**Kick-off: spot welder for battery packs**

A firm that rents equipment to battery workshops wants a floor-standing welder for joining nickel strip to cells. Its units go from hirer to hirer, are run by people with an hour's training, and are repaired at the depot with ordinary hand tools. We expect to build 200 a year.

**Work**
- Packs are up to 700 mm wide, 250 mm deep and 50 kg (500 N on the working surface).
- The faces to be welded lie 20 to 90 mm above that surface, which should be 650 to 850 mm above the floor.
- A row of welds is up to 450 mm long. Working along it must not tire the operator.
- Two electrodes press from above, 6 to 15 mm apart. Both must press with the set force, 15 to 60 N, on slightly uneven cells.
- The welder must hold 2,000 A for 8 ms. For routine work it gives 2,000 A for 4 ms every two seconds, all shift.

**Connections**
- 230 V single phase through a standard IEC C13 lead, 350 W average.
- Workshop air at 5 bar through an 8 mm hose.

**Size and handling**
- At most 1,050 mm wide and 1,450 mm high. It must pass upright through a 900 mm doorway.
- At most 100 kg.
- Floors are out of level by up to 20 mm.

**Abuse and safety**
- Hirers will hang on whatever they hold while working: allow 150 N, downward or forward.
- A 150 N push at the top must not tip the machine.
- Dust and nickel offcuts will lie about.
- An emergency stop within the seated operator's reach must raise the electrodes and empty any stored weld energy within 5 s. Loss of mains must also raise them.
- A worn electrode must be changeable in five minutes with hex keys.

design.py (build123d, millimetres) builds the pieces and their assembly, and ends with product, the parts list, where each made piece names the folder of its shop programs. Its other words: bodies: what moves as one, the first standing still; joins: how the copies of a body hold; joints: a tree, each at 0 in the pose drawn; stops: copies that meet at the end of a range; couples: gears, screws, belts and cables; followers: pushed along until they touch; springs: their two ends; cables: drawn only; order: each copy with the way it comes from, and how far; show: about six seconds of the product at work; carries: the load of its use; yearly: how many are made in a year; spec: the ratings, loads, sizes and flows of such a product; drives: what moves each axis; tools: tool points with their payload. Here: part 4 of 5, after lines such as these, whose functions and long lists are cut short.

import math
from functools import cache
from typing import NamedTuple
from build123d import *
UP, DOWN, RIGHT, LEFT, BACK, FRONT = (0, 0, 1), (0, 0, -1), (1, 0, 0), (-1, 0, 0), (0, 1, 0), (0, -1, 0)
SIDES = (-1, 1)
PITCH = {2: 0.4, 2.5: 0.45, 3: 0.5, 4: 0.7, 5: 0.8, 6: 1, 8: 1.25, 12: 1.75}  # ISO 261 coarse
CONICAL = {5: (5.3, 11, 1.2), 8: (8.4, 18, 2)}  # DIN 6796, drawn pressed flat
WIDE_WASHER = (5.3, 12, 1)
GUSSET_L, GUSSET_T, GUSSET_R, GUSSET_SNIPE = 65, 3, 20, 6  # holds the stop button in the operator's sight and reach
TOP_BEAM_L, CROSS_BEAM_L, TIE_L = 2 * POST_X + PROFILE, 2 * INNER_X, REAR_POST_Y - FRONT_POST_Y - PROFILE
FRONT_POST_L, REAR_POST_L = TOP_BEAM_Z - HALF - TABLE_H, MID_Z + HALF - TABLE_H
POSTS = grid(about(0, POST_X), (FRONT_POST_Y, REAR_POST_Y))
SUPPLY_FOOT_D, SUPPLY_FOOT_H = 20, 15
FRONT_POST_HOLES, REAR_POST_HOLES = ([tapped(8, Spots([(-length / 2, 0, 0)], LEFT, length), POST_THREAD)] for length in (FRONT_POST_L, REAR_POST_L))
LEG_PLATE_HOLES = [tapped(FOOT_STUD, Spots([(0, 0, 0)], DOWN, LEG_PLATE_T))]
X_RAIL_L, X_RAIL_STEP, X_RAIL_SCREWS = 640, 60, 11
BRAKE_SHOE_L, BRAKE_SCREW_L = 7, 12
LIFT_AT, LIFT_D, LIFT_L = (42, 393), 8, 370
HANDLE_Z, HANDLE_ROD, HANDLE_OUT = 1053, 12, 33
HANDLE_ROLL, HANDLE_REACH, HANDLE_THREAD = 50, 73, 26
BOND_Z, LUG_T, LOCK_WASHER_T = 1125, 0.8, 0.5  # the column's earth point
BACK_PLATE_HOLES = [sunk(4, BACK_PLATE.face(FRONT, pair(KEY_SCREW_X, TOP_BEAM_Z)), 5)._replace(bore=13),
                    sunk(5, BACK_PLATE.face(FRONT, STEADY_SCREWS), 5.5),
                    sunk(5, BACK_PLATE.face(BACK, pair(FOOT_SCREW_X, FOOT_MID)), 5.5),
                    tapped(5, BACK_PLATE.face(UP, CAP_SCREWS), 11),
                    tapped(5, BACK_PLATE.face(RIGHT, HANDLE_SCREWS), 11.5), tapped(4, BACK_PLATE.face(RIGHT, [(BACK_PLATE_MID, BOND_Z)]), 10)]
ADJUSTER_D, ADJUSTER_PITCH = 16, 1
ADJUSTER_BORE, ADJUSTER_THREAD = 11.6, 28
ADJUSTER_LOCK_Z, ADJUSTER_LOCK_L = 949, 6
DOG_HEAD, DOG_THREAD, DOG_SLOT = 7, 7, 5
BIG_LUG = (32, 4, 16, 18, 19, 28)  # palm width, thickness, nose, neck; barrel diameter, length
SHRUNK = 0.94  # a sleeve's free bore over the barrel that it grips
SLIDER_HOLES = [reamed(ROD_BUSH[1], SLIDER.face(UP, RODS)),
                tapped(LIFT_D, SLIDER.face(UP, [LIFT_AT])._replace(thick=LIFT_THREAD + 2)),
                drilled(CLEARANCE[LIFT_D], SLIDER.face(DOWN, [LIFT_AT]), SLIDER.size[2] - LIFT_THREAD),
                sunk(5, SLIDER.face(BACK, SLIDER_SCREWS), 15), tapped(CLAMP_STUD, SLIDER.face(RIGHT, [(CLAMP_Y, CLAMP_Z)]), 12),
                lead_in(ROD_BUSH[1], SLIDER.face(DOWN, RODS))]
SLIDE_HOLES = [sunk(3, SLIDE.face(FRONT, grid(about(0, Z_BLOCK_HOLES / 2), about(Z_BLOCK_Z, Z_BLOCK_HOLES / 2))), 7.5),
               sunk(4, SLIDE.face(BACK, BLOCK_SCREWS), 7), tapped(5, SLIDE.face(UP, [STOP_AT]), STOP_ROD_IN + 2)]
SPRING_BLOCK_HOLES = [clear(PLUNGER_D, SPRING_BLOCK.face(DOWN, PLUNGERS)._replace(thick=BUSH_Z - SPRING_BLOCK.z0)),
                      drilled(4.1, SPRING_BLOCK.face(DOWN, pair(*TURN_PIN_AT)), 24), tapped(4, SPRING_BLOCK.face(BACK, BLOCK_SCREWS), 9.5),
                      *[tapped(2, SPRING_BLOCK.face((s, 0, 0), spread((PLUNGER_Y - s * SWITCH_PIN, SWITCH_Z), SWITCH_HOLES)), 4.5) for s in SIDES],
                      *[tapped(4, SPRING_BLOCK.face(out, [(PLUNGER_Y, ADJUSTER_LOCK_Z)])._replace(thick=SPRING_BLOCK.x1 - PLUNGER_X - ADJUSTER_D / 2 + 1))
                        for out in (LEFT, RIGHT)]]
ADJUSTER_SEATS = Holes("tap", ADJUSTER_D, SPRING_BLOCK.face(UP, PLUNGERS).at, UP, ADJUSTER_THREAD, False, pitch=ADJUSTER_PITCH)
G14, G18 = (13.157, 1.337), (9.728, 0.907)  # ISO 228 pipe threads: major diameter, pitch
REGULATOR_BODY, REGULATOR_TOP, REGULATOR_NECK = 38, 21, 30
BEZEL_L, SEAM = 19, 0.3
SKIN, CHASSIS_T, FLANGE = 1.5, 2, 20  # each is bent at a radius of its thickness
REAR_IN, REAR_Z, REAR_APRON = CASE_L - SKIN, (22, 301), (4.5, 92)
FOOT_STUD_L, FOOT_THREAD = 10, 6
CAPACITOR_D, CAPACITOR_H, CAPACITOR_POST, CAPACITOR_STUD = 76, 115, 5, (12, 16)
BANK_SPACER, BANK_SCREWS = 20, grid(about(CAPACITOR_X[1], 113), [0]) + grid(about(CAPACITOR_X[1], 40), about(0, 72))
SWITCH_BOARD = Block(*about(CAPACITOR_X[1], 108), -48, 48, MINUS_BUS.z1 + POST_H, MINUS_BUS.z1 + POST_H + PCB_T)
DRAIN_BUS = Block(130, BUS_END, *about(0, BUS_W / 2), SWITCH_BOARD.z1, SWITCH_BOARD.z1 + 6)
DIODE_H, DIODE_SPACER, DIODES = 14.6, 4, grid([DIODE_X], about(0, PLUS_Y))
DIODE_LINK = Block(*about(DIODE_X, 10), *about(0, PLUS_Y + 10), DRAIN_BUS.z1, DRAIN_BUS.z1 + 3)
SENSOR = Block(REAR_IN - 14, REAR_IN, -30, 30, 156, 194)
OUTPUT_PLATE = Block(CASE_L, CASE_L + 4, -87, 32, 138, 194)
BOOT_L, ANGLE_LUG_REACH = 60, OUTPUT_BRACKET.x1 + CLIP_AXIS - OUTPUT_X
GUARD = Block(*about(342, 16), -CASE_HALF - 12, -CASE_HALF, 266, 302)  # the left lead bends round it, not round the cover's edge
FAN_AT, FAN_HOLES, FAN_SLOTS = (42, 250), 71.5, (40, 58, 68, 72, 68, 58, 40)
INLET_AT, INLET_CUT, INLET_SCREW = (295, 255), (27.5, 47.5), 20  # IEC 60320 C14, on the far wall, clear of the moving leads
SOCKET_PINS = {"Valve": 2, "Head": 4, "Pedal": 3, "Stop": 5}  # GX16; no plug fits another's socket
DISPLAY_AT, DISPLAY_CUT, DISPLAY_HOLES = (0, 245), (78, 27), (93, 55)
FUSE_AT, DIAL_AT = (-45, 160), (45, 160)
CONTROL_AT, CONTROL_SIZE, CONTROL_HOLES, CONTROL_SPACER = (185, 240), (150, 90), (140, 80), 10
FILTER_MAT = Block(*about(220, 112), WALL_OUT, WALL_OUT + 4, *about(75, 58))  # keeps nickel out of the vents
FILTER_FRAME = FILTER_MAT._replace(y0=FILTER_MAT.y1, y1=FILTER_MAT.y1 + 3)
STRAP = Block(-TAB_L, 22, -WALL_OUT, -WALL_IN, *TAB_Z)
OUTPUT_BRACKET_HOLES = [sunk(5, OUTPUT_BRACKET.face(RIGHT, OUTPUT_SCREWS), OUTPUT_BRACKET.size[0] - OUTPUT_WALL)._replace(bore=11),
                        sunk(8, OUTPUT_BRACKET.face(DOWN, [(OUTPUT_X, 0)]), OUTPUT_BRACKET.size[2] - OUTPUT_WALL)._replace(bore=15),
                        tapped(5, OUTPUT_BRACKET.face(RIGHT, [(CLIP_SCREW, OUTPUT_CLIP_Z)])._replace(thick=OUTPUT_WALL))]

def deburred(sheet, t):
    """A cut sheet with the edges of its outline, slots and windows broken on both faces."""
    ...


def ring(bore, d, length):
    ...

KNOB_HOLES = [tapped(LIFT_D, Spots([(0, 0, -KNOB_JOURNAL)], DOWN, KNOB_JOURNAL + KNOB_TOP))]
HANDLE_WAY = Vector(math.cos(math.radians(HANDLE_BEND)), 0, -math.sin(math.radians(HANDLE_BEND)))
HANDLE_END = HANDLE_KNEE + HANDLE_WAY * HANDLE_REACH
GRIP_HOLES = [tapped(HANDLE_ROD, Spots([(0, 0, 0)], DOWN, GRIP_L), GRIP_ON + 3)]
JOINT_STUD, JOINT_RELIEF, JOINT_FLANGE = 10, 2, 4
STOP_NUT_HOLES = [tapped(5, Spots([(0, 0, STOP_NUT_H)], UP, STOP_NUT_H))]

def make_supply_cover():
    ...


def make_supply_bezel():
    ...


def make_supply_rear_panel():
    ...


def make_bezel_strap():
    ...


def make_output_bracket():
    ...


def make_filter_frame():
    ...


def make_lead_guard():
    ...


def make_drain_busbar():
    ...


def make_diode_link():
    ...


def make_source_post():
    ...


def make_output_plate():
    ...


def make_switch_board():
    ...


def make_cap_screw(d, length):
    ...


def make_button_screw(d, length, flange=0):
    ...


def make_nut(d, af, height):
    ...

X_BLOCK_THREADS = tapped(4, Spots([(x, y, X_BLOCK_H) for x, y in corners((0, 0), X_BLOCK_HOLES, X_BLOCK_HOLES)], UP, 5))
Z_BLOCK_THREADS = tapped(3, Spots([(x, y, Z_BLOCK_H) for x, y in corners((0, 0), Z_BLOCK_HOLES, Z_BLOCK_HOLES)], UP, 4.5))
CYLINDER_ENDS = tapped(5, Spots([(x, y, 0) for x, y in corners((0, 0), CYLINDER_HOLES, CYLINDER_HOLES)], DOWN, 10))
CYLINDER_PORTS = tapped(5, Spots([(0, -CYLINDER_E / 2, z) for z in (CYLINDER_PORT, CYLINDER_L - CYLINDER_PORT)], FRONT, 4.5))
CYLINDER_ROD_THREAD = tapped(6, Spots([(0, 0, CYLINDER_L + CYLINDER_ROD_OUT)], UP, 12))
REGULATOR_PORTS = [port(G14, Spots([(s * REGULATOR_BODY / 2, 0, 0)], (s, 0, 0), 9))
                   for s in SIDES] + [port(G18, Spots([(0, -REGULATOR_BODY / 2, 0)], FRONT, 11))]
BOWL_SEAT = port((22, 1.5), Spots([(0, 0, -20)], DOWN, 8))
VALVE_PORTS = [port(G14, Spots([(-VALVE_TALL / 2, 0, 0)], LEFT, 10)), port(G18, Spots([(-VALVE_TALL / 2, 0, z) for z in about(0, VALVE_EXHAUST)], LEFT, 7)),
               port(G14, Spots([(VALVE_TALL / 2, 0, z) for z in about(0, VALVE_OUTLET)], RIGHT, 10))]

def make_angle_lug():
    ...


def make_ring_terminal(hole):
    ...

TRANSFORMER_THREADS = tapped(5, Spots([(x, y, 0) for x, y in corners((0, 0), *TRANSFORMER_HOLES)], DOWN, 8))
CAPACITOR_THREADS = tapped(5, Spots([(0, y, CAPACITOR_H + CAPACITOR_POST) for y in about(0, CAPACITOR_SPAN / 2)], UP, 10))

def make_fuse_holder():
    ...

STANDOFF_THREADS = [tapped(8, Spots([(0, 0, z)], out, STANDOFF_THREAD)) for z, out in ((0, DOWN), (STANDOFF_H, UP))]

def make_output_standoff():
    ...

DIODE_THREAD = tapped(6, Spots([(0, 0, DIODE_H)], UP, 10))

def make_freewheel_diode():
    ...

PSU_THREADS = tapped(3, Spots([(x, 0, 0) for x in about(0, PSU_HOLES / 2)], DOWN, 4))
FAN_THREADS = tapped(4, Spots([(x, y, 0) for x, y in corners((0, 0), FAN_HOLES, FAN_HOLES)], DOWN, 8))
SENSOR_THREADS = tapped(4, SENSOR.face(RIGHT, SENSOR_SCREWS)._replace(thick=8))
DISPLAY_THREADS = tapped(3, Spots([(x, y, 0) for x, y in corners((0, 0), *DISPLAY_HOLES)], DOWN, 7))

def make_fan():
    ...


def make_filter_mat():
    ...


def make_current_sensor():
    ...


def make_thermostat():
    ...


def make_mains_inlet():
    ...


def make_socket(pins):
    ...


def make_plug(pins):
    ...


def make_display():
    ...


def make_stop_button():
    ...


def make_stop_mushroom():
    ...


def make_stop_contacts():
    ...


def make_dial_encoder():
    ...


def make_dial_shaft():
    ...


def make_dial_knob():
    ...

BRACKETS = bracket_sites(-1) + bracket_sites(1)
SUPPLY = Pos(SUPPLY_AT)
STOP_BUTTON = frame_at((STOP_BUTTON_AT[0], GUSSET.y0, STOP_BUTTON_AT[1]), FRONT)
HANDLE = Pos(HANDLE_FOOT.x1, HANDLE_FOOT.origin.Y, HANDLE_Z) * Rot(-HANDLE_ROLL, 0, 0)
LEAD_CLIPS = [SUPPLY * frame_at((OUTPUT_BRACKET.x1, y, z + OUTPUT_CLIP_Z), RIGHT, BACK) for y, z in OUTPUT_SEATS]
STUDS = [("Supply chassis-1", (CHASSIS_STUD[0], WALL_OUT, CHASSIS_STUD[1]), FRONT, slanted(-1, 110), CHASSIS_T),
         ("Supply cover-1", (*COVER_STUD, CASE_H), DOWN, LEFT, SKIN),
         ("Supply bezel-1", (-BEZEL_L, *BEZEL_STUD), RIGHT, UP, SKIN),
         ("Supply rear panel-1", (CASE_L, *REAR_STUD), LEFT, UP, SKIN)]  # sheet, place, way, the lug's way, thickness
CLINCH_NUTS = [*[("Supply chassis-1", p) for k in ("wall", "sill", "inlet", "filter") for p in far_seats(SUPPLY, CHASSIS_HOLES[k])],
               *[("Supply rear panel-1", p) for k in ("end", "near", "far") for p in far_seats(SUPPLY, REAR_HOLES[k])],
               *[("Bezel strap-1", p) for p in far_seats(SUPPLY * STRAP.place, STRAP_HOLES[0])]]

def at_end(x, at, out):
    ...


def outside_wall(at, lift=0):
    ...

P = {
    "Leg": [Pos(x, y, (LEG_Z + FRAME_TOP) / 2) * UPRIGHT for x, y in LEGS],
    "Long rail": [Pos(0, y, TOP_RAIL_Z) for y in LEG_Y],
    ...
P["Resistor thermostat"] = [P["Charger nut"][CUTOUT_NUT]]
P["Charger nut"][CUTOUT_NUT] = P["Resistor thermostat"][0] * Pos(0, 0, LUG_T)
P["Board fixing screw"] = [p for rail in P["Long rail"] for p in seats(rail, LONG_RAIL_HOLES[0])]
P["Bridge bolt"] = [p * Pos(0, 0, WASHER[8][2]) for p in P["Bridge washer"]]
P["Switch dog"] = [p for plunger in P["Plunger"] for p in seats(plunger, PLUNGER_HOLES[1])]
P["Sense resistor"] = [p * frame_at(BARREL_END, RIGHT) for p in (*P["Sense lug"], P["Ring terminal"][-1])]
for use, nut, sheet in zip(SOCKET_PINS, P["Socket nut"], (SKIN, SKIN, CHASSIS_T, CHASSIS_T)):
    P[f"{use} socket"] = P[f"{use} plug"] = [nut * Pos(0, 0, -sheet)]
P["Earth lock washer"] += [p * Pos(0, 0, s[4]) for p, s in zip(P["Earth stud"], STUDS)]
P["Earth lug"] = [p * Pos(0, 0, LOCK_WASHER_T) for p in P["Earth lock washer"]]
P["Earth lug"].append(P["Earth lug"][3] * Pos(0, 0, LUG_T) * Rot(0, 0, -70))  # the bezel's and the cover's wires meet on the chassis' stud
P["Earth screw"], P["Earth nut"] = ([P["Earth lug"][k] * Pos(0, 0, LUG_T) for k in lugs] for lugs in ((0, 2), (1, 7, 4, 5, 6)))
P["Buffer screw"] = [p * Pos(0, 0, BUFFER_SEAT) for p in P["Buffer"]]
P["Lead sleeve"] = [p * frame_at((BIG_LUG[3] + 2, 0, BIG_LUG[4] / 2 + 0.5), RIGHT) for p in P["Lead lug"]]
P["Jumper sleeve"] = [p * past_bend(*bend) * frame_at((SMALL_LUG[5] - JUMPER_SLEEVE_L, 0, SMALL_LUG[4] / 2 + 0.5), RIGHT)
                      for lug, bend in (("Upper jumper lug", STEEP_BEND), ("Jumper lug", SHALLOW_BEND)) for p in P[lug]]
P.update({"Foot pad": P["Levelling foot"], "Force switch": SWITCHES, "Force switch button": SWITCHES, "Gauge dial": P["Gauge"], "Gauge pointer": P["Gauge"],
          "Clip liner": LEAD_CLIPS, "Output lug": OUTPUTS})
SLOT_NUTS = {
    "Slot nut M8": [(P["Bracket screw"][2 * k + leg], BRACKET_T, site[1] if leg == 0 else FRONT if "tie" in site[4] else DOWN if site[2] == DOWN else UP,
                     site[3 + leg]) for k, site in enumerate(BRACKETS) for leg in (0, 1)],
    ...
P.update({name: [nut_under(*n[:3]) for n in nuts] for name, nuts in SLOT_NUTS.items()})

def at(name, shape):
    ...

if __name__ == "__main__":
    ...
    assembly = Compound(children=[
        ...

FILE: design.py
        *at("Earth lock washer", ring(4.3, 8, LOCK_WASHER_T)),  # Earth lock washer
        *at("Earth lug", make_ring_terminal(4.3)),  # Earth lug
        *at("Earth screw", make_button_screw(4, 10)),  # Earth screw
        *at("Earth nut", make_nut(4, 7, 3.2)),  # Earth nut

        *at("Source post", make_source_post()),  # Source post
        SUPPLY * SWITCH_BOARD.place * make_switch_board(),  # Switch board-1
        SUPPLY * DRAIN_BUS.place * make_drain_busbar(),  # Drain busbar-1
        *at("Board washer", ring(*WIDE_WASHER)),  # Board washer
        *at("Board spring washer", ring(*CONICAL[5])),  # Board spring washer
        *at("Drain screw", make_button_screw(5, 10)),  # Drain screw
        *at("Source screw", make_cap_screw(5, 25)),  # Source screw
        *at("Freewheel diode", make_freewheel_diode()),  # Freewheel diode
        *at("Diode screw", make_cap_screw(3, 6)),  # Diode screw
        *at("Diode spacer", ring(6.4, 12, DIODE_SPACER)),  # Diode spacer
        SUPPLY * DIODE_LINK.place * make_diode_link(),  # Diode link-1
        *at("Link screw", make_button_screw(5, 8)),  # Link screw
        *at("Anode screw", make_cap_screw(6, 16)),  # Anode screw
        *at("Thermostat", make_thermostat()),  # Thermostat
        SUPPLY * deburred(make_supply_rear_panel(), SKIN),  # Supply rear panel-1
        at_end(REAR_IN, FAN_AT, LEFT) * make_fan(),  # Fan-1
        *at("Fan screw", make_button_screw(4, 8)),  # Fan screw
        SUPPLY * SENSOR.place * make_current_sensor(),  # Current sensor-1
        SUPPLY * OUTPUT_PLATE.place * make_output_plate(),  # Output plate-1
        *at("Sensor screw", make_button_screw(4, 12)),  # Sensor screw
        outside_wall(INLET_AT) * make_mains_inlet(),  # Mains inlet-1
        *at("Inlet screw", make_button_screw(3, 8)),  # Inlet screw
        SUPPLY * FILTER_MAT.place * make_filter_mat(),  # Filter mat-1
        SUPPLY * FILTER_FRAME.place * make_filter_frame(),  # Filter frame-1
        *at("Filter screw", make_button_screw(3, 12)),  # Filter screw
        *at("Panel screw", make_button_screw(3, 8)),  # Panel screw
        *at("Valve socket", make_socket(SOCKET_PINS["Valve"])),  # Valve socket
        *at("Head socket", make_socket(SOCKET_PINS["Head"])),  # Head socket
        *at("Pedal socket", make_socket(SOCKET_PINS["Pedal"])),  # Pedal socket
        *at("Stop socket", make_socket(SOCKET_PINS["Stop"])),  # Stop socket
        *at("Socket nut", make_nut(16, 18, 2)),  # Socket nut
        *at("Valve plug", make_plug(SOCKET_PINS["Valve"])),  # Valve plug
        *at("Head plug", make_plug(SOCKET_PINS["Head"])),  # Head plug
        *at("Pedal plug", make_plug(SOCKET_PINS["Pedal"])),  # Pedal plug
        *at("Stop plug", make_plug(SOCKET_PINS["Stop"])),  # Stop plug
        SUPPLY * deburred(make_supply_bezel(), SKIN),  # Supply bezel-1
        SUPPLY * STRAP.place * make_bezel_strap(),  # Bezel strap-1
        at_end(SKIN - BEZEL_L, DISPLAY_AT, RIGHT) * make_display(),  # Display-1
        *at("Display screw", make_button_screw(3, 6)),  # Display screw
        at_end(-BEZEL_L, FUSE_AT, LEFT) * make_fuse_holder(),  # Fuse holder-1
        at_end(SKIN - BEZEL_L, FUSE_AT, RIGHT) * make_nut(16, 18, 2),  # Fuse holder nut-1
        STOP_BUTTON * make_stop_button(),  # Emergency stop-1
        STOP_BUTTON * make_stop_mushroom(),  # Stop mushroom-1
        STOP_BUTTON * make_stop_contacts(),  # Stop contacts-1
        at_end(SKIN - BEZEL_L, DIAL_AT, LEFT) * make_dial_encoder(),  # Dial encoder-1
        at_end(SKIN - BEZEL_L, DIAL_AT, LEFT) * make_dial_shaft(),  # Dial shaft-1
        at_end(-BEZEL_L, DIAL_AT, LEFT) * make_nut(7, 10, 2),  # Dial nut-1
        at_end(SKIN - BEZEL_L, DIAL_AT, LEFT) * make_dial_knob(),  # Dial knob-1
        SUPPLY * deburred(make_supply_cover(), SKIN),  # Supply cover-1
        *at("Case screw", make_button_screw(3, 6)),  # Case screw
        SUPPLY * GUARD.place * make_lead_guard(),  # Lead guard-1
        *at("Lead guard screw", make_button_screw(3, 12)),  # Lead guard screw
        *at("Output bracket", make_output_bracket()),  # Output bracket
        *at("Output bracket screw", make_button_screw(5, 8)),  # Output bracket screw
        *at("Output standoff", make_output_standoff()),  # Output standoff
        *at("Standoff screw", make_button_screw(8, 12)),  # Standoff screw
        *at("Output lug", make_angle_lug()),  # Output lug
        *at("Output washer", ring(*CONICAL[8])),  # Output washer
        *at("Output bolt", make_cap_screw(8, 20)),  # Output bolt
        *at("Output boot", ring(SHRUNK * BIG_LUG[4], 24, BOOT_L)),  # Output boot
    ])


# ================================================================ product
ALU, SHEET_ALU, PROFILE_ALU = "aluminium 6061-T6", "aluminium 5052-H32", "aluminium 6063-T6"
STEEL, SHEET, LAMINATE = "mild steel S235", "steel DC01", "phenolic laminate"


def made(folder, material, finish, **more):
    return {"folder": folder, "material": material, "finish": finish, **more}


def standard(name, finish=None):
    return {"bought": name, **({"finish": finish} if finish else {})}


def unit(name, material, finish, grams, thread_list=None):
    return {"bought": name, "material": material, "finish": finish, "grams": grams, **({"threads": thread_list} if thread_list else {})}


def threads(*sets):
    return [{"male": False, "d": h.d, "pitch": h.pitch, "from": list(p), "to": list(Vector(p) - Vector(h.out) * h.depth)} for h in sets if h.kind == "tap"
            for p in h.at]


def male(d, pitch, z0, z1):
    return [{"male": True, "d": d, "pitch": pitch, "from": [0, 0, z0], "to": [0, 0, z1]}]


def female(d, pitch, z0, z1):
    return [{**male(d, pitch, z0, z1)[0], "male": False}]


PIECES = {
    "Leg": made("leg", STEEL, "#c4c6cc paint"),
    "Long rail": made("long_rail", STEEL, "#c4c6cc paint"),
    "Top side rail": made("top_side_rail", STEEL, "#c4c6cc paint"),
    "Side rail": made("side_rail", STEEL, "#c4c6cc paint"),
    "Stretcher": made("stretcher", STEEL, "#c4c6cc paint"),
    "Leg plate": made("leg_plate", STEEL, "#c4c6cc paint", threads=threads(*LEG_PLATE_HOLES)),
    "Rear leg plate": made("rear_leg_plate", STEEL, "#c4c6cc paint", threads=threads(*LEG_PLATE_HOLES)),
    "Post bush": made("post_bush", STEEL, "#c4c6cc paint"),
    "Stop gusset": made("stop_gusset", STEEL, "#c4c6cc paint"),
    "Levelling foot": unit("levelling foot, steel base 58, stud M12 x 94, rubber pad, 600 kg", "steel", "chrome", 250, male(12, 1.75, 130, 36)),
    "Foot pad": unit("levelling foot, steel base 58, stud M12 x 94, rubber pad, 600 kg", "rubber", "#f2530f rubber", 16),
    "Foot nut": standard("ISO4032 M12"),
    "Table board": made("table_board", "MDF", "white paint"),
    "Board fixing screw": standard("TAPPING 4.2x16"),
    "Table mat": made("table_mat", "rubber NBR", "#4fc4bb rubber"),
    "Front trim": made("front_trim", SHEET_ALU, "white paint"),
    "Trim screw": standard("TAPPING 3.5x16"),
    "Glass": unit("toughened glass 780 x 580 x 8, edges ground", "glass", "clear", 9050),
    "Glass stop": standard("FOOT 12x6", "black rubber"),
    "Front post": made("front_post", PROFILE_ALU, "aluminium", threads=threads(*FRONT_POST_HOLES)),
    "Rear post": made("rear_post", PROFILE_ALU, "aluminium", threads=threads(*REAR_POST_HOLES)),
    "Side tie": made("side_tie", PROFILE_ALU, "aluminium"),
    "Cross beam": made("cross_beam", PROFILE_ALU, "aluminium"),
    "Top beam": made("top_beam", PROFILE_ALU, "aluminium"),
    "End cap": unit("end cap for profile 40 x 40", "PA6", "black plastic", 6),
    "Corner bracket": unit("die-cast corner bracket 40 x 40 x 36 for slot 8", "aluminium", "#85878e paint", 48),
    "Bracket screw": unit("hexagon socket button head screw with collar ISO 7380-2 M8 x 16, 10.9", "steel", "zinc steel", 11, male(8, 1.25, 0, -16)),
    "Slot nut M8": unit("T-slot nut for profile, slot 8, M8, drop-in with ball, steel", "steel", "zinc steel", 12.6, female(8, PITCH[8], 1.2, -6.4)),
    "Slot nut M6": unit("T-slot nut for profile, slot 8, M6, drop-in with ball, steel", "steel", "zinc steel", 13.8, female(6, PITCH[6], 1.2, -6.4)),
    "Slot nut M4": unit("T-slot nut for profile, slot 8, M4, drop-in with ball, steel", "steel", "zinc steel", 14.7, female(4, PITCH[4], 1.2, -6.4)),
    "Bridge washer": standard("ISO7089 M8"),
    "Bridge bolt": standard("ISO4762 M8x70"),
    "Shelf": made("shelf", "MDF", "white paint"),
    "Shelf screw": standard("ISO4762 M6x20"),
    "Shelf mat": made("shelf_mat", "rubber NBR", "#4fc4bb rubber"),
    "Supply pad": made("supply_pad", LAMINATE, "#7a3b22 plastic"),
    "Traverse rail": unit("profile rail and carriage 15, standard, 640 long, 11.4 kN", "bearing steel", "ground steel", 930),
    "Traverse rail screw": standard("ISO4762 M4x20"),
    "Traverse block": unit("profile rail and carriage 15, standard, 640 long, 11.4 kN", "bearing steel", "ground steel", 180, threads(X_BLOCK_THREADS)),
    "Buffer": unit("rubber bumper 25 x 20 with a steel seat, screw hole M6", "rubber", "black rubber", 14),
    "Buffer screw": standard("ISO4762 M6x16"),
    "Hanger": made("hanger", ALU, "aluminium"),
    "Hanger screw": standard("ISO4762 M4x10"),
    "Low hanger": made("low_hanger", ALU, "aluminium"),
    "Low hanger screw": standard("ISO4762 M4x12"),
    "Back plate": made("back_plate", ALU, "aluminium", threads=threads(*BACK_PLATE_HOLES)),
    "Slot key": made("slot_key", "brass C360", "brass"),
    "Key screw": standard("ISO4762 M4x16", "blackened steel"),
    "Steady plate": made("steady_plate", ALU, "aluminium"),
    "Steady screw": standard("ISO4762 M5x16"),
    "Brake shoe": made("brake_shoe", "brass C360", "brass"),
    "Brake screw": unit("knurled thumb screw M6 x 12, with collar, head 24 x 15", "steel", "blackened steel", 28.2, male(6, 1, 0, -BRAKE_SCREW_L)),
    "Column foot": made("column_foot", ALU, "aluminium"),
    "Column cap": made("column_cap", ALU, "aluminium"),
    "Column screw": standard("ISO4762 M5x16"),
    "Cap screw": standard("ISO4762 M4x16"),
    "Cheek": made("cheek", SHEET_ALU, "aluminium"),
    "Cheek screw": standard("ISO7380 M5x12", "blackened steel"),
    "Guide rod": made("guide_rod", "hardened shaft steel", "chrome"),
    "Rod set screw": standard("ISO4026 M5x10"),
    "Handle foot": made("handle_foot", STEEL, "black paint"),
    "Handle screw": standard("ISO4762 M5x16", "blackened steel"),
    "Handle arm": made("handle_arm", STEEL, "black paint",
                       threads=[{"male": True, "d": HANDLE_ROD, "pitch": PITCH[HANDLE_ROD], "from": list(HANDLE_END),
                                 "to": list(HANDLE_END - HANDLE_WAY * HANDLE_THREAD)}]),
    "Handle grip": made("handle_grip", "acetal (POM)", "black plastic", threads=threads(*GRIP_HOLES)),
    "Height screw": standard("ROD M8x370", "blackened steel"),
    "Thrust washer": unit("PTFE washer 12.2 x 18 x 1", "PTFE", "white plastic", 0.3),
    "Height knob": made("height_knob", "brass C360", "nickel", threads=threads(*KNOB_HOLES)),
    "Knob set screw": standard("ISO4026 M8x10"),
    "Height screw washer": unit("plain washer ISO 7092 8.4 x 15 x 1.6", "steel", "zinc steel", 1.5),
    "Height screw nut": standard("ISO4032 M8"),
    "Height slider": made("height_slider", ALU, "aluminium", threads=threads(*SLIDER_HOLES)),
    "Rod bush": unit("wrapped composite bush 12 x 14 x 15", "steel with PTFE lining", "zinc steel", 4.5),
    "Clamp spacer": unit("plain spacer 6.4 x 12 x 10", "steel", "blackened steel", 6),
    "Clamping lever": unit("clamp lever with stud M6 x 25, 45 mm, die-cast zinc", "zinc", "black paint", 42, male(6, 1, 0, -25)),
    "Head plate": made("head_plate", ALU, "aluminium"),
    "Slider screw": standard("ISO4762 M5x25"),
    "Stroke rail": unit("profile rail and carriage miniature 15, long, 90 long, 6.37 kN", "bearing steel", "ground steel", 95),
    "Stroke rail screw": standard("ISO4762 M3x12"),
    "Stroke block": unit("profile rail and carriage miniature 15, long, 90 long, 6.37 kN", "bearing steel", "ground steel", 92, threads(Z_BLOCK_THREADS)),
    "Stroke slide": made("stroke_slide", ALU, "black anodised", threads=threads(*SLIDE_HOLES)),
    "Slide screw": standard("ISO4762 M3x20"),
    "Top plate": made("top_plate", ALU, "aluminium"),
    "Top plate screw": standard("ISO7380 M5x16"),
    "Cylinder body": unit("compact air cylinder 25 x 25, inside thread M6", "aluminium", "#8a8a8e paint", 183, threads(CYLINDER_ENDS, CYLINDER_PORTS)),
    "Cylinder rod": unit("compact air cylinder 25 x 25, inside thread M6", "stainless steel", "stainless steel", 33, threads(CYLINDER_ROD_THREAD)),
    "Cylinder elbow": unit("push-in elbow M5, 6 mm tube, swivelling, 10 bar", "PBT", "black plastic", 6.7, male(5, 0.8, 0, -4)),
    "Floating joint": made("floating_joint", "stainless steel 303", "stainless steel", threads=male(6, 1, JOINT_STUD, JOINT_RELIEF)),
    "Stop lug": made("stop_lug", "steel C45", "blackened steel"),
    "Stop lug screw": standard("ISO4762 M6x16"),
    "Stop rod": standard("ROD M5x80"),
    "Stop nut": made("stop_nut", ALU, "#e8a020 anodised", threads=threads(*STOP_NUT_HOLES)),
    "Stop rod nut": standard("ISO4032 M5"),
    "Spring block": made("spring_block", ALU, "aluminium", threads=threads(ADJUSTER_SEATS, *SPRING_BLOCK_HOLES)),
    "Spring block screw": standard("ISO4762 M4x25"),
    "Ball bush": unit("linear ball bush 8 x 15 x 24, standard, 274 N", "bearing steel", "ground steel", 16),
    "Plunger": made("plunger", "steel C45", "ground steel"),
    "Switch dog": unit("shoulder screw 4 x 10, M3, 12.9", "steel", "blackened steel", 2.1, male(3, 0.5, -1.5, -DOG_THREAD)),
    "Needle spring": made("needle_spring", "spring steel", "spring steel"),
    "Force adjuster": made("force_adjuster", ALU, "#e8a020 anodised", threads=male(ADJUSTER_D, ADJUSTER_PITCH, 0, ADJUSTER_THREAD + 2)),
    "Adjuster set screw": unit("set screw with nylon tip M4 x 6, socket 2", "steel, 45H", "blackened steel", 0.35, male(4, 0.7, 1, ADJUSTER_LOCK_L)),
    "Left needle arm": made("left_needle_arm", LAMINATE, "black plastic"),
    "Left electrode block": made("left_electrode_block", "copper", "copper"),
    "Left needle holder": made("left_needle_holder", "brass C360", "brass"),
    "Left terminal": made("left_terminal", "copper", "copper"),
    "Right needle arm": made("right_needle_arm", LAMINATE, "black plastic"),
    "Right electrode block": made("right_electrode_block", "copper", "copper"),
    "Right needle holder": made("right_needle_holder", "brass C360", "brass"),
    "Needle leaf": made("needle_leaf", LAMINATE, "#7a3b22 plastic"),
    "Terminal insulator": made("terminal_insulator", LAMINATE, "#7a3b22 plastic"),
    "Right terminal": made("right_terminal", "copper", "copper"),
    "Turn pin": standard("ISO2338 4x30"),
    "Plunger screw": standard("ISO7380 M4x12"),
    "Electrode block screw": standard("ISO4762 M4x20"),
    "Holder washer": standard("ISO7089 M5", "stainless steel"),
    "Holder screw": standard("ISO4762 M5x20", "stainless steel"),
    "Lug screw": standard("ISO4762 M8x12", "blackened steel"),
    "Needle": unit("spot welding needle 3 x 100, tip 1.5, alumina-dispersed copper C15760", "copper", "copper", 6.2),
    "Needle clamp": made("needle_clamp", "brass C360", "brass"),
    "Clamp screw": standard("ISO4762 M3x12", "stainless steel"),
    "Sense lug": unit("insulated ring terminal M3, 1.5 mm2", "copper", "#1535d0 plastic", 0.7),
    "Sense resistor": unit("flameproof metal oxide resistor 1 kohm 1 W, axial, sleeved", "ceramic", "grey plastic", 0.3),
    "Force switch": unit("long-stroke microswitch with pin plunger, case 20 mm, trips at 0.8 of 3.3 mm, gold contacts 30 V DC 0.1 A", "PBT", "black plastic",
                         1.8),
    "Force switch button": unit("long-stroke microswitch with pin plunger, case 20 mm, trips at 0.8 of 3.3 mm, gold contacts 30 V DC 0.1 A", "PBT",
                                "red plastic", 0.1),
    "Switch screw": standard("ISO4762 M2x10"),
    "Insulator screw": standard("ISO4762 M5x20"),
    "Terminal screw": standard("ISO7380 M5x16"),
    "Terminal bolt": standard("ISO7380 M8x25", "stainless steel"),
    "Terminal nut": standard("ISO4032 M8"),
    "Lead lug": unit("copper tube cable lug 95 mm2, M8, wide palm", "copper", "copper", 62),
    "Lead sleeve": unit("heat-shrink sleeve 22 x 26", "rubber", "black rubber", 3),
    "Upper jumper lug": unit("copper tube cable lug 35 mm2, M8, 45 degrees", "copper", "copper", 16),
    "Jumper lug": unit("copper tube cable lug 35 mm2, M8, 15 degrees", "copper", "copper", 14),
    "Jumper sleeve": unit("heat-shrink sleeve 12 x 10", "rubber", "black rubber", 0.5),
    "Lead clip": unit("rubber-lined P-clip for a 20 mm cable, long legs, band 12, screw hole M5", "steel", "zinc steel", 7.7),
    "Clip liner": unit("rubber-lined P-clip for a 20 mm cable, long legs, band 12, screw hole M5", "rubber EPDM", "black rubber", 2.1),
    "Clip screw": standard("ISO7380 M5x12"),
    "Lead eye": made("lead_eye", "acetal (POM)", "black plastic"),
    "Eye spacer": unit("aluminium round spacer M5 x 15, plain, outside 10", "aluminium", "aluminium", 2.3),
    "Long eye screw": standard("ISO7380 M5x35"),
    "Eye screw": standard("ISO7380 M5x20"),
    "Sense box": made("sense_box", "acetal (POM)", "white plastic"),
    "Box screw": standard("ISO4762 M3x10"),
    "Terminal strip": unit("terminal strip, 5 poles, 2.5 mm2, 450 V, 24 A", "PA6", "white plastic", 11),
    "Strip screw": standard("ISO4762 M2.5x10"),
    "Cable bush": unit("snap-in strain relief bushing, round hole 9, panel 2, round cord 6", "PA6", "black plastic", 0.6),
    "Sense lid": made("sense_lid", SHEET_ALU, "white paint"),
    "Lid screw": standard("ISO7380 M3x8", "stainless steel"),
    "Air plate": made("air_plate", ALU, "black anodised"),
    "Air plate screw": standard("ISO7380 M6x20", "blackened steel"),
    "Regulator bracket": made("regulator_bracket", SHEET, "zinc steel"),
    "Regulator screw": standard("ISO7380 M4x10", "zinc steel"),
    "Regulator": unit("air filter regulator G1/4, 0.5 to 8.5 bar, 40 um", "aluminium", "black paint", 170, threads(*REGULATOR_PORTS, BOWL_SEAT)
                      + male(REGULATOR_NECK, 1.5, REGULATOR_TOP + 11, REGULATOR_TOP)),
    "Regulator bowl": unit("air filter regulator G1/4, 0.5 to 8.5 bar, 40 um", "PC", "#8f8f96 plastic", 35, male(22, 1.5, -12, -20)),
    "Regulator nut": unit("ring nut M30 x 1.5 of the regulator", "acetal (POM)", "#e81818 plastic", 4, female(REGULATOR_NECK, 1.5, 0, 8)),
    "Gauge": unit("air gauge 40 mm, 0 to 1 MPa, G1/8 at the back", "steel", "chrome", 55, male(*G18, 0, -10)),
    "Gauge dial": unit("air gauge 40 mm, 0 to 1 MPa, G1/8 at the back", "aluminium", "#dfe6f4 paint", 2),
    "Gauge pointer": unit("air gauge 40 mm, 0 to 1 MPa, G1/8 at the back", "aluminium", "black paint", 0.2),
    "Valve": unit("pneumatic solenoid valve 5/2, G1/4, 24 V DC, 3 W, spring return", "aluminium", "aluminium", 100, threads(*VALVE_PORTS)),
    "Valve coil": unit("pneumatic solenoid valve 5/2, G1/4, 24 V DC, 3 W, spring return", "PA6 over copper", "black plastic", 98),
    "Valve screw": standard("ISO4762 M4x30"),
    "Supply fitting": unit("straight push-in connector G1/4 for 8 mm air tube", "brass", "nickel", 17, male(*G14, 0, -7)),
    "Cylinder fitting": unit("straight push-in connector G1/4 for 6 mm air tube", "brass", "nickel", 16, male(*G14, 0, -7)),
    "Silencer": unit("exhaust silencer with throttle G1/8", "brass", "nickel", 14, male(*G18, 0, -6)),
    "Tube clip": unit("self-adhesive clip for two 6 mm tubes", "PA6", "white plastic", 1.1),
    "Air plug": unit("quick coupling plug for 8 mm air hose", "steel", "zinc steel", 25),
    "Pedal base": unit("foot switch, momentary, 10 A 250 V, 94 x 136", "steel", "#303034 paint", 200),
    "Pedal treadle": unit("foot switch, momentary, 10 A 250 V, 94 x 136", "ABS", "#8c8c90 plastic", 70),
    "Supply chassis": made("supply_chassis", SHEET, "#c9cbd0 paint"),
    "Clinch nut M3": standard("CLINCH M3"),
    "Clinch nut M5": standard("CLINCH M5"),
    "Clinch nut M6": standard("CLINCH M6"),
    "Earth stud": standard("STUD M4x10"),
    "Supply foot": unit("conical rubber buffer mount 20 x 15 M6, stud 10 mm and tapped hole", "rubber", "black rubber", 13,
                        male(6, 1, FOOT_STUD_L, 0) + female(6, 1, -SUPPLY_FOOT_H, FOOT_THREAD - SUPPLY_FOOT_H)),
    "Supply foot washer": standard("ISO7089 M6"),
    "Supply foot screw": standard("ISO4762 M6x20"),
    "Transformer": unit("safety transformer 230 V to 24 V, 400 VA, with thermal fuse", "steel", "#4a4036 paint", 4900, threads(TRANSFORMER_THREADS)),
    "Transformer screw": standard("ISO7380 M5x10"),
    "Rectifier": unit("half-controlled thyristor bridge 40 A with isolated trigger input", "PBT", "black plastic", 85),
    "Charge resistor": unit("aluminium-housed resistor 0.68 ohm 150 W, 98 x 47.5 x 24", "aluminium", "brass", 175),
    "Charge relay": unit("flange-mounted changeover relay 60 A 36 V DC, coil 24 V 1.8 W", "PBT", "black plastic", 48),
    "Charger screw": standard("ISO7380 M4x12"),
    "Resistor thermostat": unit("bimetal thermostat 75 C, normally closed, insulated case with ring lug M4, 250 V 5 A", "brass", "tin", 3),
    "Charger nut": standard("ISO4032 M4"),
    "Low voltage supply": unit("enclosed power supply 24 V 25 W, 1.1 A, 78 x 51 x 28", "aluminium", "aluminium", 150, threads(PSU_THREADS)),
    "Low voltage screw": standard("ISO7380 M3x4"),
    "Bleed resistor": unit("aluminium-housed resistor 100 ohm 25 W", "aluminium", "brass", 16),
    "Resistor screw": standard("ISO7380 M3x8"),
    "Resistor nut": standard("ISO4032 M3"),
    "Board spacer": unit("hexagon standoff M3 x 10, tapped through", "brass", "brass", 1.7, female(3, 0.5, 0, CONTROL_SPACER)),
    "Control board": made("control_board", "FR4", "green"),
    "Board screw": standard("ISO7380 M3x6"),
    "Bank spacer": unit("hexagon standoff M4 x 20, tapped through", "brass", "brass", 5.5, female(4, 0.7, 0, BANK_SPACER)),
    "Bank spacer screw": standard("ISO7380 M4x8"),
    "Bank plate": made("bank_plate", LAMINATE, "#7a3b22 plastic"),
    "Bank screw": standard("ISO7380 M4x16"),
    "Capacitor": unit("electrolytic capacitor 200000 uF 40 V, 76 x 115, screw terminals M5, stud M12 x 16", "aluminium", "#16265c plastic", 660,
                      threads(CAPACITOR_THREADS) + male(CAPACITOR_STUD[0], PITCH[12], 0, -CAPACITOR_STUD[1])),
    "Capacitor nut": standard("ISO4035 M12"),
    "Minus busbar": made("minus_busbar", "copper", "tin"),
    "Plus busbar": made("plus_busbar", "copper", "tin"),
    "Plus screw": standard("ISO4762 M5x12"),
    "Ring terminal": unit("insulated ring terminal M4, 2.5 mm2", "copper", "#1535d0 plastic", 1),
    "Wire screw": standard("ISO7380 M4x5"),
    "Earth lock washer": unit("serrated lock washer DIN 6798 A 4.3", "spring steel", "zinc steel", 0.2),
    "Earth lug": unit("earth ring lug M4, 2.5 mm2, tinned", "copper", "tin", 1),
    "Earth screw": standard("ISO7380 M4x10"),
    "Earth nut": standard("ISO4032 M4"),
    "Source post": made("source_post", "copper", "tin"),
    "Switch board": made("switch_board", "FR4", "green"),
    "Drain busbar": made("drain_busbar", "copper", "tin"),
    "Board washer": unit("plain washer 5.3 x 12 x 1", "steel", "zinc steel", 0.7),
    "Board spring washer": unit("conical spring washer DIN 6796 M5, 5.3 x 11 x 1.2", "spring steel", "blackened steel", 0.7),
    "Drain screw": standard("ISO7380 M5x10"),
    "Source screw": standard("ISO4762 M5x25"),
    "Freewheel diode": unit("Schottky diode module 240 A 100 V, half-pak, cathode on the base, anode screw M6", "copper", "black plastic", 30,
                            threads(DIODE_THREAD)),
    "Diode screw": standard("ISO4762 M3x6"),
    "Diode spacer": unit("plain spacer 6.4 x 12 x 4, brass", "brass", "nickel", 2.7),
    "Diode link": made("diode_link", "copper", "tin"),
    "Link screw": standard("ISO7380 M5x8"),
    "Anode screw": standard("ISO4762 M6x16"),
    "Thermostat": unit("screw-in bimetal thermostat 70 C, normally closed, stud M4, 250 V 10 A", "brass", "brass", 9, male(4, 0.7, 0, -4)),
    "Supply rear panel": made("supply_rear_panel", SHEET, "#c9cbd0 paint"),
    "Fan": unit("axial fan 80 x 80 x 25, 24 V 2 W, 64 m3/h, threaded inserts M4", "PBT", "black plastic", 85, threads(FAN_THREADS)),
    "Fan screw": standard("ISO7380 M4x8"),
    "Current sensor": unit("Rogowski current sensor with integrator, 10 kA, 5 V, window 26 x 8", "PBT", "#2050b0 plastic", 60, threads(SENSOR_THREADS)),
    "Output plate": made("output_plate", LAMINATE, "#7a3b22 plastic"),
    "Sensor screw": standard("ISO7380 M4x12"),
    "Mains inlet": unit("mains inlet IEC C14 with rocker switch and fuse T4 A, 250 V", "PA6", "black plastic", 28),
    "Inlet screw": standard("ISO7380 M3x8"),
    "Filter mat": unit("washable nylon filter mat 224 x 116 x 4, punched for four M3 screws", "PA6", "black plastic", 12),
    "Filter frame": made("filter_frame", LAMINATE, "#7a3b22 plastic"),
    "Filter screw": standard("ISO7380 M3x12"),
    "Panel screw": standard("ISO7380 M3x8"),
    "Valve socket": unit("keyed round panel socket GX16, 2 pins, 125 V 5 A", "zinc", "nickel", 9, male(16, 1, 11.5, 0)),
    "Head socket": unit("keyed round panel socket GX16, 4 pins, 125 V 5 A", "zinc", "nickel", 9, male(16, 1, 11.5, 0)),
    "Pedal socket": unit("keyed round panel socket GX16, 3 pins, 125 V 5 A", "zinc", "nickel", 9, male(16, 1, 11.5, 0)),
    "Stop socket": unit("keyed round panel socket GX16, 5 pins, 125 V 5 A", "zinc", "nickel", 9, male(16, 1, 11.5, 0)),
    "Socket nut": unit("panel nut M16 x 1", "brass", "nickel", 1.5, female(16, 1, 0, 2)),
    "Valve plug": unit("keyed round cable plug GX16, 2 contacts, 125 V 5 A", "zinc", "nickel", 18, female(16, 1, 4.5, 11.5)),
    "Head plug": unit("keyed round cable plug GX16, 4 contacts, 125 V 5 A", "zinc", "nickel", 18, female(16, 1, 4.5, 11.5)),
    "Pedal plug": unit("keyed round cable plug GX16, 3 contacts, 125 V 5 A", "zinc", "nickel", 18, female(16, 1, 4.5, 11.5)),
    "Stop plug": unit("keyed round cable plug GX16, 5 contacts, 125 V 5 A", "zinc", "nickel", 18, female(16, 1, 4.5, 11.5)),
    "Supply bezel": made("supply_bezel", SHEET, "#0f62d8 paint"),
    "Bezel strap": made("bezel_strap", SHEET, "zinc steel"),
    "Display": unit("LCD module 20 x 4, I2C, 5 V, on four M3 posts", "FR4", "#1c3a6a plastic", 78, threads(DISPLAY_THREADS)),
    "Display screw": standard("ISO7380 M3x6"),
    "Fuse holder": unit("panel fuse holder M16 x 1 with fuse 6.3 x 32, T20 A 250 V", "PA6", "black plastic", 16, male(16, 1, 0, -14)),
    "Fuse holder nut": unit("panel nut M16 x 1", "brass", "nickel", 1.5, female(16, 1, 0, 2)),
    "Emergency stop": unit("emergency stop button head 22 mm, 40 mm mushroom, twist release", "PA6", "yellow plastic", 14, male(22, 1, 0, -12)),
    "Stop mushroom": unit("emergency stop button head 22 mm, 40 mm mushroom, twist release", "PA6", "red plastic", 14),
    "Stop contacts": unit("contact block 2 NC, 250 V 6 A, in a rear cover with cord gland M12 and ring nut M22", "PA6", "dark grey plastic", 45, female(22, 1, -GUSSET_T, -12)),
    "Dial encoder": unit("panel rotary encoder with push switch, 5 V, bush M7, shaft 6", "zinc", "zinc steel", 6, male(7, 0.75, 7, 0)),
    "Dial shaft": unit("panel rotary encoder with push switch, 5 V, bush M7, shaft 6", "aluminium", "aluminium", 1.5),
    "Dial nut": unit("panel nut M7 x 0.75", "brass", "nickel", 0.7, female(7, 0.75, 0, 2)),
    "Dial knob": unit("push-on control knob 28, shaft 6", "ABS", "black plastic", 6),
    "Supply cover": made("supply_cover", SHEET, "#c9cbd0 paint"),
    "Case screw": standard("ISO7380 M3x6", "zinc steel"),
    "Lead guard": made("lead_guard", "acetal (POM)", "white plastic"),
    "Lead guard screw": standard("ISO7380 M3x12"),
    "Output bracket": made("output_bracket", STEEL, "zinc steel", threads=threads(*OUTPUT_BRACKET_HOLES)),
    "Output bracket screw": standard("ISO7380 M5x8"),
    "Output standoff": unit("busbar standoff insulator 30 x 30, inserts M8, 660 V", "glass-filled polyester", "#c8301c plastic", 44, threads(*STANDOFF_THREADS)),
    "Standoff screw": standard("ISO7380 M8x12"),
    "Output lug": unit("copper tube cable lug 95 mm2, M8, 90 degrees", "copper", "copper", 70),
    "Output washer": unit("conical spring washer DIN 6796 M8, 8.4 x 18 x 2", "spring steel", "blackened steel", 3.1),
    "Output bolt": standard("ISO4762 M8x20"),
    "Output boot": unit("insulating boot for a 95 mm2 lug, 24 x 60", "rubber", "#f2530f rubber", 14),
}


def every(*names):
    """The copies of these pieces; a name with its number stands for itself."""
    return [c for n in names for c in ([f"{n}-{k + 1}" for k in range(len(P.get(n, [0])))] if n in PIECES else [n])]


def some(name, *numbers):
    return [f"{name}-{k}" for k in numbers]


def put(names, way=None, travel=60):
    names = every(*([names] if isinstance(names, str) else names))
    return [{"put": names, **({"from": list(way), "travel": travel} if way else {})}]


def along_axis(names, travel=30, sign=1):
    """Steps for screws, nuts and bushes, each along its own axis; those that point the same way go together."""
    ways = {}
    for copy in every(*([names] if isinstance(names, str) else names)):
        name, _, k = copy.rpartition("-")
        ways.setdefault(tuple(round(sign * v, 4) + 0.0 for v in P[name][int(k) - 1].z_axis.direction), []).append(copy)
    return [step for way, names in ways.items() for step in put(names, way, travel)]


def group(name, steps, way, travel):
    return [{"group": name, "steps": steps}, {"put": ["@" + name], "from": list(way), "travel": travel}]


def loaded(profile, axis, length):
    """A profile, and its slot nuts slid in from the end."""
    return put(profile) + put([f"{name}-{k + 1}" for name, nuts in SLOT_NUTS.items() for k, n in enumerate(nuts) if n[3] == profile], axis, length + 20)


def brackets(sites, sides=(0, 1), legs=(0, 1), place=True):
    numbers = [side * len(BRACKETS) // 2 + site for side in sides for site in sites]
    steps = [step for k in numbers if place for step in put(f"Corner bracket-{k + 1}", Vector(BRACKETS[k][1]) * 0.3 + Vector(BRACKETS[k][2]), 30)]
    return steps + [step for leg in legs for step in along_axis([f"Bracket screw-{2 * k + leg + 1}" for k in numbers], 45)]


def needle_side(k, hand):
    return every(f"{hand} needle arm", f"{hand} electrode block", f"{hand} needle holder",
                 *[f"{n}-{k}" for n in ("Plunger", "Switch dog", "Turn pin", "Plunger screw", "Holder washer", "Holder screw", "Lug screw", "Needle",
                                        "Needle clamp", "Sense lug", "Sense resistor")], *["Needle leaf"] * (hand == "Right"),
                 f"Jumper lug-{k}", f"Jumper sleeve-{k + 2}", *some("Electrode block screw", 2 * k - 1, 2 * k), *some("Clamp screw", 2 * k - 1, 2 * k))


def sleeved(lug, sleeve, way):
    return group(lug.lower().replace("-", " "), put(lug) + along_axis(sleeve, 50), way, 30)


def clinch(sheet):
    """A sheet's nuts and earth stud. They are pressed in before it is coated"""
    return (along_axis([f"Clinch nut M3-{k + 1}" for k, n in enumerate(CLINCH_NUTS) if n[0] == sheet], 10)
            + along_axis([f"Earth stud-{k + 1}" for k, s in enumerate(STUDS) if s[0] == sheet], 15, -1))


def earthed(k, fastener):
    return along_axis(f"Earth lock washer-{k}") + along_axis(f"Earth lug-{k}") + along_axis(fastener)


def with_resistor(lug, k):
    return group(f"sense lead {k}", put(lug) + along_axis(f"Sense resistor-{k}", 10), FRONT if k < 3 else UP, 30)


def rail_screws(k):
    return along_axis(some("Traverse rail screw", *range((k - 1) * X_RAIL_SCREWS + 1, k * X_RAIL_SCREWS + 1)))


def clipped(k):
    return put([f"Lead clip-{k}", f"Clip liner-{k}"], LEAD_CLIPS[k - 1].z_axis.direction, 20) + along_axis(f"Clip screw-{k}", 35)


HANDS = ((1, "Left"), (2, "Right"))
TABLE_STEPS = (put("Leg-1") + put("Top side rail-1", UP) + put("Side rail-1", RIGHT) + put("Leg-2", BACK) + put("Long rail", RIGHT) + put("Stretcher", RIGHT)
               + put("Side rail-3", UP)
               + put(["Top side rail-2", "Side rail-2"], RIGHT) + put(["Leg-3", "Leg-4"], RIGHT) + put(["Leg plate", "Rear leg plate"], DOWN)
               + put("Post bush", UP, 40) + put("Stop gusset", FRONT))
SPRING_BLOCK_STEPS = (put("Spring block") + put(some("Ball bush", 1, 2), UP, 100) + put(some("Ball bush", 3, 4), UP, 80) + put("Plunger", UP, 110)
                      + along_axis("Switch dog", 20)
                      + [step for k, hand in HANDS for step in group(f"{hand} arm".lower(), put(f"{hand} needle arm") + put(f"Turn pin-{k}", UP, 20), DOWN, 30)]
                      + along_axis("Plunger screw") + put(["Left electrode block", "Right electrode block"], DOWN) + along_axis("Electrode block screw", 35)
                      + put("Needle spring", UP, 60) + put("Force adjuster", UP, 30) + along_axis("Adjuster set screw", 15)
                      + put(["Force switch-1", "Force switch button-1"], LEFT) + put(["Force switch-2", "Force switch button-2"], RIGHT)
                      + along_axis("Switch screw"))

HEAD_STEPS = (put("Head plate") + put("Stroke rail", FRONT) + along_axis("Stroke rail screw") + put("Stroke block", DOWN, 100) + put("Stroke slide", FRONT)
              + along_axis("Slide screw")
              + put("Stop rod", UP, 90) + put("Stop rod nut-1", UP, 80) + put("Stop lug", UP, 80) + along_axis("Stop lug screw")
              + put("Stop nut", UP, 40) + put("Stop rod nut-2", UP, 20)
              + group("cylinder", put(["Cylinder body", "Cylinder rod"]) + put("Floating joint", DOWN, 20) + along_axis("Cylinder elbow"), FRONT, 60)
              + put("Top plate", UP) + along_axis("Top plate screw")
              + group("spring block", SPRING_BLOCK_STEPS, FRONT, 40) + along_axis("Spring block screw", 55)
              + put("Terminal insulator-1", LEFT) + put("Terminal insulator-2", RIGHT) + along_axis("Insulator screw") + put("Left terminal", LEFT)
              + put("Right terminal", RIGHT) + along_axis("Terminal screw", 20)
              + group("slider", put("Height slider") + along_axis("Rod bush", 20, -1), BACK, 30) + along_axis("Slider screw", 50)
              + put("Sense box", FRONT) + along_axis("Box screw") + put("Terminal strip", FRONT) + along_axis("Strip screw") + along_axis("Cable bush", 15))
COLUMN_STEPS = (put("Back plate") + put("Slot key", BACK) + along_axis("Key screw") + put("Column foot", FRONT)
                + group("steady", put("Steady plate"), BACK, 30) + along_axis(some("Column screw", 1, 2, 3, 4))
                + put("Guide rod", UP, 380) + along_axis("Rod set screw") + group("head", HEAD_STEPS, UP, 430) + put("Height screw", UP, 390)
                + put("Height screw nut", UP, 40) + put("Height screw washer", UP, 40)
                + earthed(3, "Earth screw-2") + put("Column cap", UP) + along_axis(some("Column screw", 5, 6)) + put("Brake shoe", DOWN, 10)
                + put("Cheek-1", LEFT) + put("Cheek-2", RIGHT) + along_axis("Cheek screw") + put("Thrust washer", UP, 20) + put("Height knob", UP)
                + put("Knob set screw", UP, 20)
                + group("handle", put("Handle foot") + put("Handle arm", RIGHT, 20), RIGHT, 30) + along_axis("Handle screw", 18)
                + put("Handle grip", (HANDLE * Pos(HANDLE_WAY)).position - HANDLE.position, 40))
REAR_STEPS = (put("Supply rear panel") + clinch("Supply rear panel-1") + along_axis("Clinch nut M5", 10) + earthed(7, "Earth nut-5")
              + put("Fan", LEFT) + along_axis("Fan screw") + put("Current sensor", LEFT) + put("Output plate", RIGHT)
              + along_axis(["Sensor screw", "Panel screw"]) + put(["Valve socket", "Head socket"], LEFT) + along_axis(some("Socket nut", 1, 2)))
BEZEL_STEPS = (put("Supply bezel") + clinch("Supply bezel-1") + earthed(6, "Earth nut-4") + put("Display", RIGHT) + along_axis("Display screw")
               + put("Fuse holder", LEFT) + put("Fuse holder nut", RIGHT) + put(["Dial encoder", "Dial shaft"], RIGHT) + put("Dial nut", LEFT)
               + put("Dial knob", LEFT) + group("strap", put("Bezel strap") + clinch("Bezel strap-1"), RIGHT, 60) + along_axis(some("Case screw", 3, 4)))
SWITCH_STEPS = (put("Switch board") + put("Drain busbar", UP)
                + [step for name in ("Board washer", "Board spring washer") for step in along_axis(some(name, 7, 8, 9, 10))]
                + along_axis(["Drain screw", "Thermostat"]))
SUPPLY_STEPS = (put("Supply chassis") + clinch("Supply chassis-1") + along_axis("Clinch nut M6", 10) + put("Supply foot", DOWN)
                + put(["Rectifier", "Charge resistor", "Charge relay", "Low voltage supply", "Bleed resistor", "Board spacer", "Pedal socket", "Stop socket"],
                      FRONT)
                + along_axis(["Charger screw", "Low voltage screw", "Resistor screw", *some("Board screw", 1, 2, 3, 4)])
                + put("Resistor thermostat", FRONT, 20) + along_axis(["Charger nut", "Resistor nut", *some("Socket nut", 3, 4)])
                + earthed(4, "Earth lug-8") + along_axis("Earth nut-2") + earthed(1, "Earth screw-1") + earthed(2, "Earth nut-1")
                + put("Transformer", UP, 310) + along_axis("Transformer screw")
                + group("bank", put("Bank plate") + put("Bank spacer", DOWN) + along_axis("Bank screw") + put("Capacitor", UP)
                        + along_axis("Capacitor nut"), UP, 310) + along_axis("Bank spacer screw")
                + put(["Minus busbar", "Plus busbar"], UP, 160) + along_axis("Plus screw")
                + put(some("Ring terminal", 1, 2, 3, 4, 5), UP) + with_resistor("Ring terminal-6", 3) + along_axis("Wire screw")
                + put("Freewheel diode", UP) + along_axis("Diode screw") + put("Source post", UP) + group("switch stage", SWITCH_STEPS, UP, 140)
                + [step for name in ("Board washer", "Board spring washer") for step in along_axis(some(name, 1, 2, 3, 4, 5, 6))]
                + along_axis("Source screw", 35)
                + put("Diode spacer", UP) + put("Diode link", UP) + along_axis(["Link screw", "Anode screw"]) + put("Control board", FRONT)
                + along_axis(some("Board screw", 5, 6, 7, 8)) + put("Mains inlet", BACK) + along_axis("Inlet screw")
                + put("Filter mat", BACK) + put("Filter frame", BACK) + along_axis("Filter screw")
                + group("rear panel", REAR_STEPS, RIGHT, 70) + along_axis(some("Case screw", 1, 2)) + group("bezel", BEZEL_STEPS, LEFT, 60)
                + along_axis(some("Case screw", 5, 6))
                + group("cover", put("Supply cover") + clinch("Supply cover-1") + earthed(5, "Earth nut-3"), UP, 310)
                + along_axis(some("Case screw", *range(7, 13))) + put("Lead guard", FRONT) + along_axis("Lead guard screw")
                + [step for k in (1, 2) for step in
                   group(f"output {k}", put(f"Output bracket-{k}") + put(f"Output standoff-{k}", UP) + along_axis(f"Standoff screw-{k}", 70), RIGHT, 60)]
                + along_axis("Output bracket screw", 50)
                + [step for k in (1, 2) for step in sleeved(f"Output lug-{k}", f"Output boot-{k}", (1, 0, 0.2))] + along_axis("Output washer", 10)
                + along_axis("Output bolt", 22) + clipped(1) + clipped(2) + along_axis([f"{use} plug" for use in SOCKET_PINS]))
AIR_STEPS = (put("Air plate", FRONT) + along_axis("Air plate screw") + put("Regulator bracket", FRONT) + along_axis("Regulator screw")
             + group("regulator", put(["Regulator", "Regulator bowl"]) + along_axis(some("Supply fitting", 1, 2))
                     + put(["Gauge", "Gauge dial", "Gauge pointer"], FRONT), DOWN, 60) + put("Regulator nut", UP)
             + group("valve", put(["Valve", "Valve coil"]) + along_axis(["Supply fitting-3", "Cylinder fitting", "Silencer"]), FRONT, 40)
             + along_axis("Valve screw", 35))
ORDER = (TABLE_STEPS + group("feet", put(["Levelling foot", "Foot pad"]) + put("Foot nut", UP, 100), DOWN, 50)
         + put("Table board", UP) + along_axis("Board fixing screw", 120) + put("Table mat", UP) + put("Front trim", FRONT) + along_axis("Trim screw")
         + put(["Emergency stop", "Stop mushroom"], FRONT) + put("Stop contacts", BACK)
         + [step for k in (1, 2) for post, length in (("Front post", FRONT_POST_L), ("Rear post", REAR_POST_L))
            for step in group(f"{post} {k}".lower(), loaded(f"{post}-{k}", UP, length), UP, 50)] + along_axis("Bridge washer") + along_axis("Bridge bolt", 80)
         + [step for k, s in zip((1, 2), SIDES) for step in group(f"low tie {k}", loaded(f"Side tie-{k}", BACK, TIE_L), (s, 0, 0), 50)]
         + brackets((0, 1)) + group("base beam", loaded("Cross beam-1", RIGHT, CROSS_BEAM_L), UP, 220) + brackets((2, 3))
         + [step for k in (0, 1) for step in group(f"middle tie {k + 1}", loaded(f"Side tie-{k + 3}", BACK, TIE_L) + brackets((4, 5), (k,), (0,)), UP, 330)]
         + brackets((4, 5), legs=(1,), place=False)
         + group("rear beam", loaded("Cross beam-2", RIGHT, CROSS_BEAM_L) + brackets((6,), legs=(0,)), UP, 90) + brackets((6,), legs=(1,), place=False)
         + group("middle beam", loaded("Cross beam-3", RIGHT, CROSS_BEAM_L) + put("Traverse rail-2", BACK) + rail_screws(2)
                 + put("Traverse block-3", LEFT, 300) + put("Low hanger", BACK) + along_axis("Low hanger screw"), UP, 70) + brackets((7,))
         + put("Shelf", UP) + along_axis("Shelf screw") + put("Shelf mat", UP) + put("Supply pad", UP)
         + group("top beam", loaded("Top beam-1", RIGHT, TOP_BEAM_L) + along_axis("End cap"), UP, 50) + brackets((8,))
         + put("Traverse rail-1", BACK) + rail_screws(1) + put(some("Traverse block", 1, 2), LEFT, 300) + along_axis("Buffer")
         + along_axis("Buffer screw", 35) + put("Hanger", BACK) + along_axis("Hanger screw")
         + group("column", COLUMN_STEPS, FRONT, 130) + along_axis(["Cap screw", "Steady screw", "Brake screw"])
         + put("Left needle holder", FRONT) + group("right holder", put("Right needle holder") + put("Needle leaf", LEFT, 10), FRONT, 60)
         + along_axis("Holder washer") + along_axis("Holder screw") + put("Needle", FRONT) + put("Needle clamp", FRONT)
         + with_resistor("Sense lug-1", 1) + with_resistor("Sense lug-2", 2) + along_axis("Clamp screw")
         + [step for k, s in zip((1, 2), SIDES) for step in sleeved(f"Lead lug-{k}", f"Lead sleeve-{k}", FRONT)
            + sleeved(f"Upper jumper lug-{k}", f"Jumper sleeve-{k}", DOWN) + sleeved(f"Jumper lug-{k}", f"Jumper sleeve-{k + 2}", (s, 0, 0))]
         + along_axis("Terminal bolt", 35) + along_axis("Terminal nut", 12) + along_axis("Lug screw") + put("Sense lid", FRONT) + along_axis("Lid screw")
         + put("Clamp spacer", RIGHT) + put("Clamping lever", RIGHT)
         + put("Eye spacer", UP, 20) + along_axis("Lead eye", 20) + along_axis(["Long eye screw", "Eye screw"], 40)
         + group("supply", SUPPLY_STEPS, BACK, 220) + along_axis("Supply foot washer", 80) + along_axis("Supply foot screw", 80)
         + AIR_STEPS + along_axis("Tube clip", 10) + put("Glass stop", UP, 20) + put("Glass", (0, -1, 0.02), 620)
         + put(["Pedal base", "Pedal treadle"], UP) + put("Air plug", UP))

# The screws of the slide, the floating joint and the grip go in with thread lock
BODIES = {
    "frame": [],
    "carriage": every("Traverse block", "Hanger", "Hanger screw", "Low hanger", "Low hanger screw", "Back plate", "Slot key", "Key screw", "Steady plate",
                      "Steady screw", "Column foot", "Column cap", "Column screw", "Cap screw", "Cheek", "Cheek screw", "Guide rod", "Rod set screw",
                      "Handle foot", "Handle screw", "Handle arm", "Handle grip", "Brake shoe", "Thrust washer", "Earth lock washer-3", "Earth lug-3",
                      "Earth screw-2", "Lead eye", "Eye spacer", "Long eye screw", "Eye screw"),
    "brake": every("Brake screw"),
    "knob": every("Height screw", "Height knob", "Knob set screw", "Height screw washer", "Height screw nut"),
    "head": every("Height slider", "Rod bush", "Clamp spacer", "Head plate", "Slider screw", "Stroke rail", "Stroke rail screw", "Top plate",
                  "Top plate screw", "Cylinder body", "Cylinder elbow", "Stop lug", "Stop lug screw",
                  "Terminal insulator", "Left terminal", "Right terminal", "Insulator screw", "Terminal screw",
                  "Terminal bolt", "Terminal nut", "Lead lug", "Lead sleeve",
                  "Upper jumper lug", *some("Jumper sleeve", 1, 2), "Sense box", "Box screw", "Terminal strip", "Strip screw", "Cable bush",
                  "Sense lid", "Lid screw"),
    "lever": every("Clamping lever"),
    "slide": every("Stroke block", "Stroke slide", "Slide screw", "Cylinder rod", "Floating joint", "Stop rod", "Stop nut", "Stop rod nut", "Spring block",
                   "Spring block screw", "Ball bush", "Needle spring",
                   "Adjuster set screw", "Force switch", "Switch screw"),
    **{f"{hand.lower()} {body}": copies for k, hand in HANDS for body, copies in (("needle", needle_side(k, hand)), ("adjuster", [f"Force adjuster-{k}"]),
            ("button", [f"Force switch button-{k}"]))},
    "treadle": every("Pedal treadle"),
    "dial": every("Dial shaft", "Dial knob"),
    "mushroom": every("Stop mushroom"),
}

WELDS = [("Long rail-1", 1, 3), ("Long rail-2", 2, 4), ("Top side rail-1", 1, 2), ("Top side rail-2", 3, 4), ("Side rail-1", 1, 2), ("Side rail-2", 3, 4),
         ("Stretcher-2", 2, 4)]
JOINS = [*[[rail, f"Leg-{k}", "weld"] for rail, *legs in WELDS for k in legs], *[[f"{plate}-{k}", f"Leg-{2 * k - front}", "weld"] for plate, front in (("Leg plate", 1), ("Rear leg plate", 0)) for k in (1, 2)],  # MIG fillets
         *[[a, f"{b}-{k}", "weld"] for a, b in (("Stretcher-1", "Side rail"), ("Side rail-3", "Long rail")) for k in (1, 2)],
         *[[c, f"Top side rail-{1 + (x > 0)}", "weld"] for c, (x, _) in zip(every("Post bush"), POSTS)],
         *[["Stop gusset-1", tube, "weld"] for tube in ("Long rail-1", "Leg-3")],
         ["Table mat-1", "Table board-1", "glue"], ["Shelf mat-1", "Shelf-1", "glue"], ["Supply pad-1", "Shelf mat-1", "glue"],
         ["Glass-1", "Table mat-1", "rests"],
         *[[c, "Table mat-1", "glue"] for c in every("Glass stop")],
         *[[c, host, "glue"] for c, host in zip(every("Tube clip"), ("Top beam-1", "Supply cover-1", "Supply cover-1"))],
         *[[c, "Top beam-1", "press"] for c in every("End cap")],
         ["Needle leaf-1", "Right needle holder-1", "glue"], ["Handle arm-1", "Handle foot-1", "weld"], ["Cable bush-1", "Sense box-1", "snap"],
         ["Dial knob-1", "Dial shaft-1", "press"],
         ["Gauge pointer-1", "Gauge dial-1", "press"],  # it turns on the gauge's own movement
         *[[f"Needle-{k}", jaw, "clamp"] for k, hand in HANDS for jaw in (f"{hand} needle holder-1", f"Needle clamp-{k}")],
         *[[c, "Height slider-1", "press"] for c in every("Rod bush")],
         *[[c, "Spring block-1", "glue"] for c in every("Ball bush")],  # retaining compound
         *[[c, lug, "crimp"] for c, lug in zip(every("Sense resistor"), every("Sense lug", "Ring terminal-6"))],
         *[[f"Turn pin-{k}", f"{hand} needle arm-1", "press"] for k, hand in HANDS],
         *[[c, n[0], "press"] for c, n in zip(every("Clinch nut M3", "Earth stud"), CLINCH_NUTS + STUDS)],
         *[[c, sheet, "press"] for nut, sheet in (("Clinch nut M5", "Supply rear panel-1"), ("Clinch nut M6", "Supply chassis-1")) for c in every(nut)],
         # the sleeves are shrunk on by heat and the boots stretched on
         *[[*copies, "press"] for copies in zip(every("Lead sleeve", "Jumper sleeve", "Output boot"), every("Lead lug", "Upper jumper lug", "Jumper lug", "Output lug"))]]

LEAD = PITCH[LIFT_D] / 360
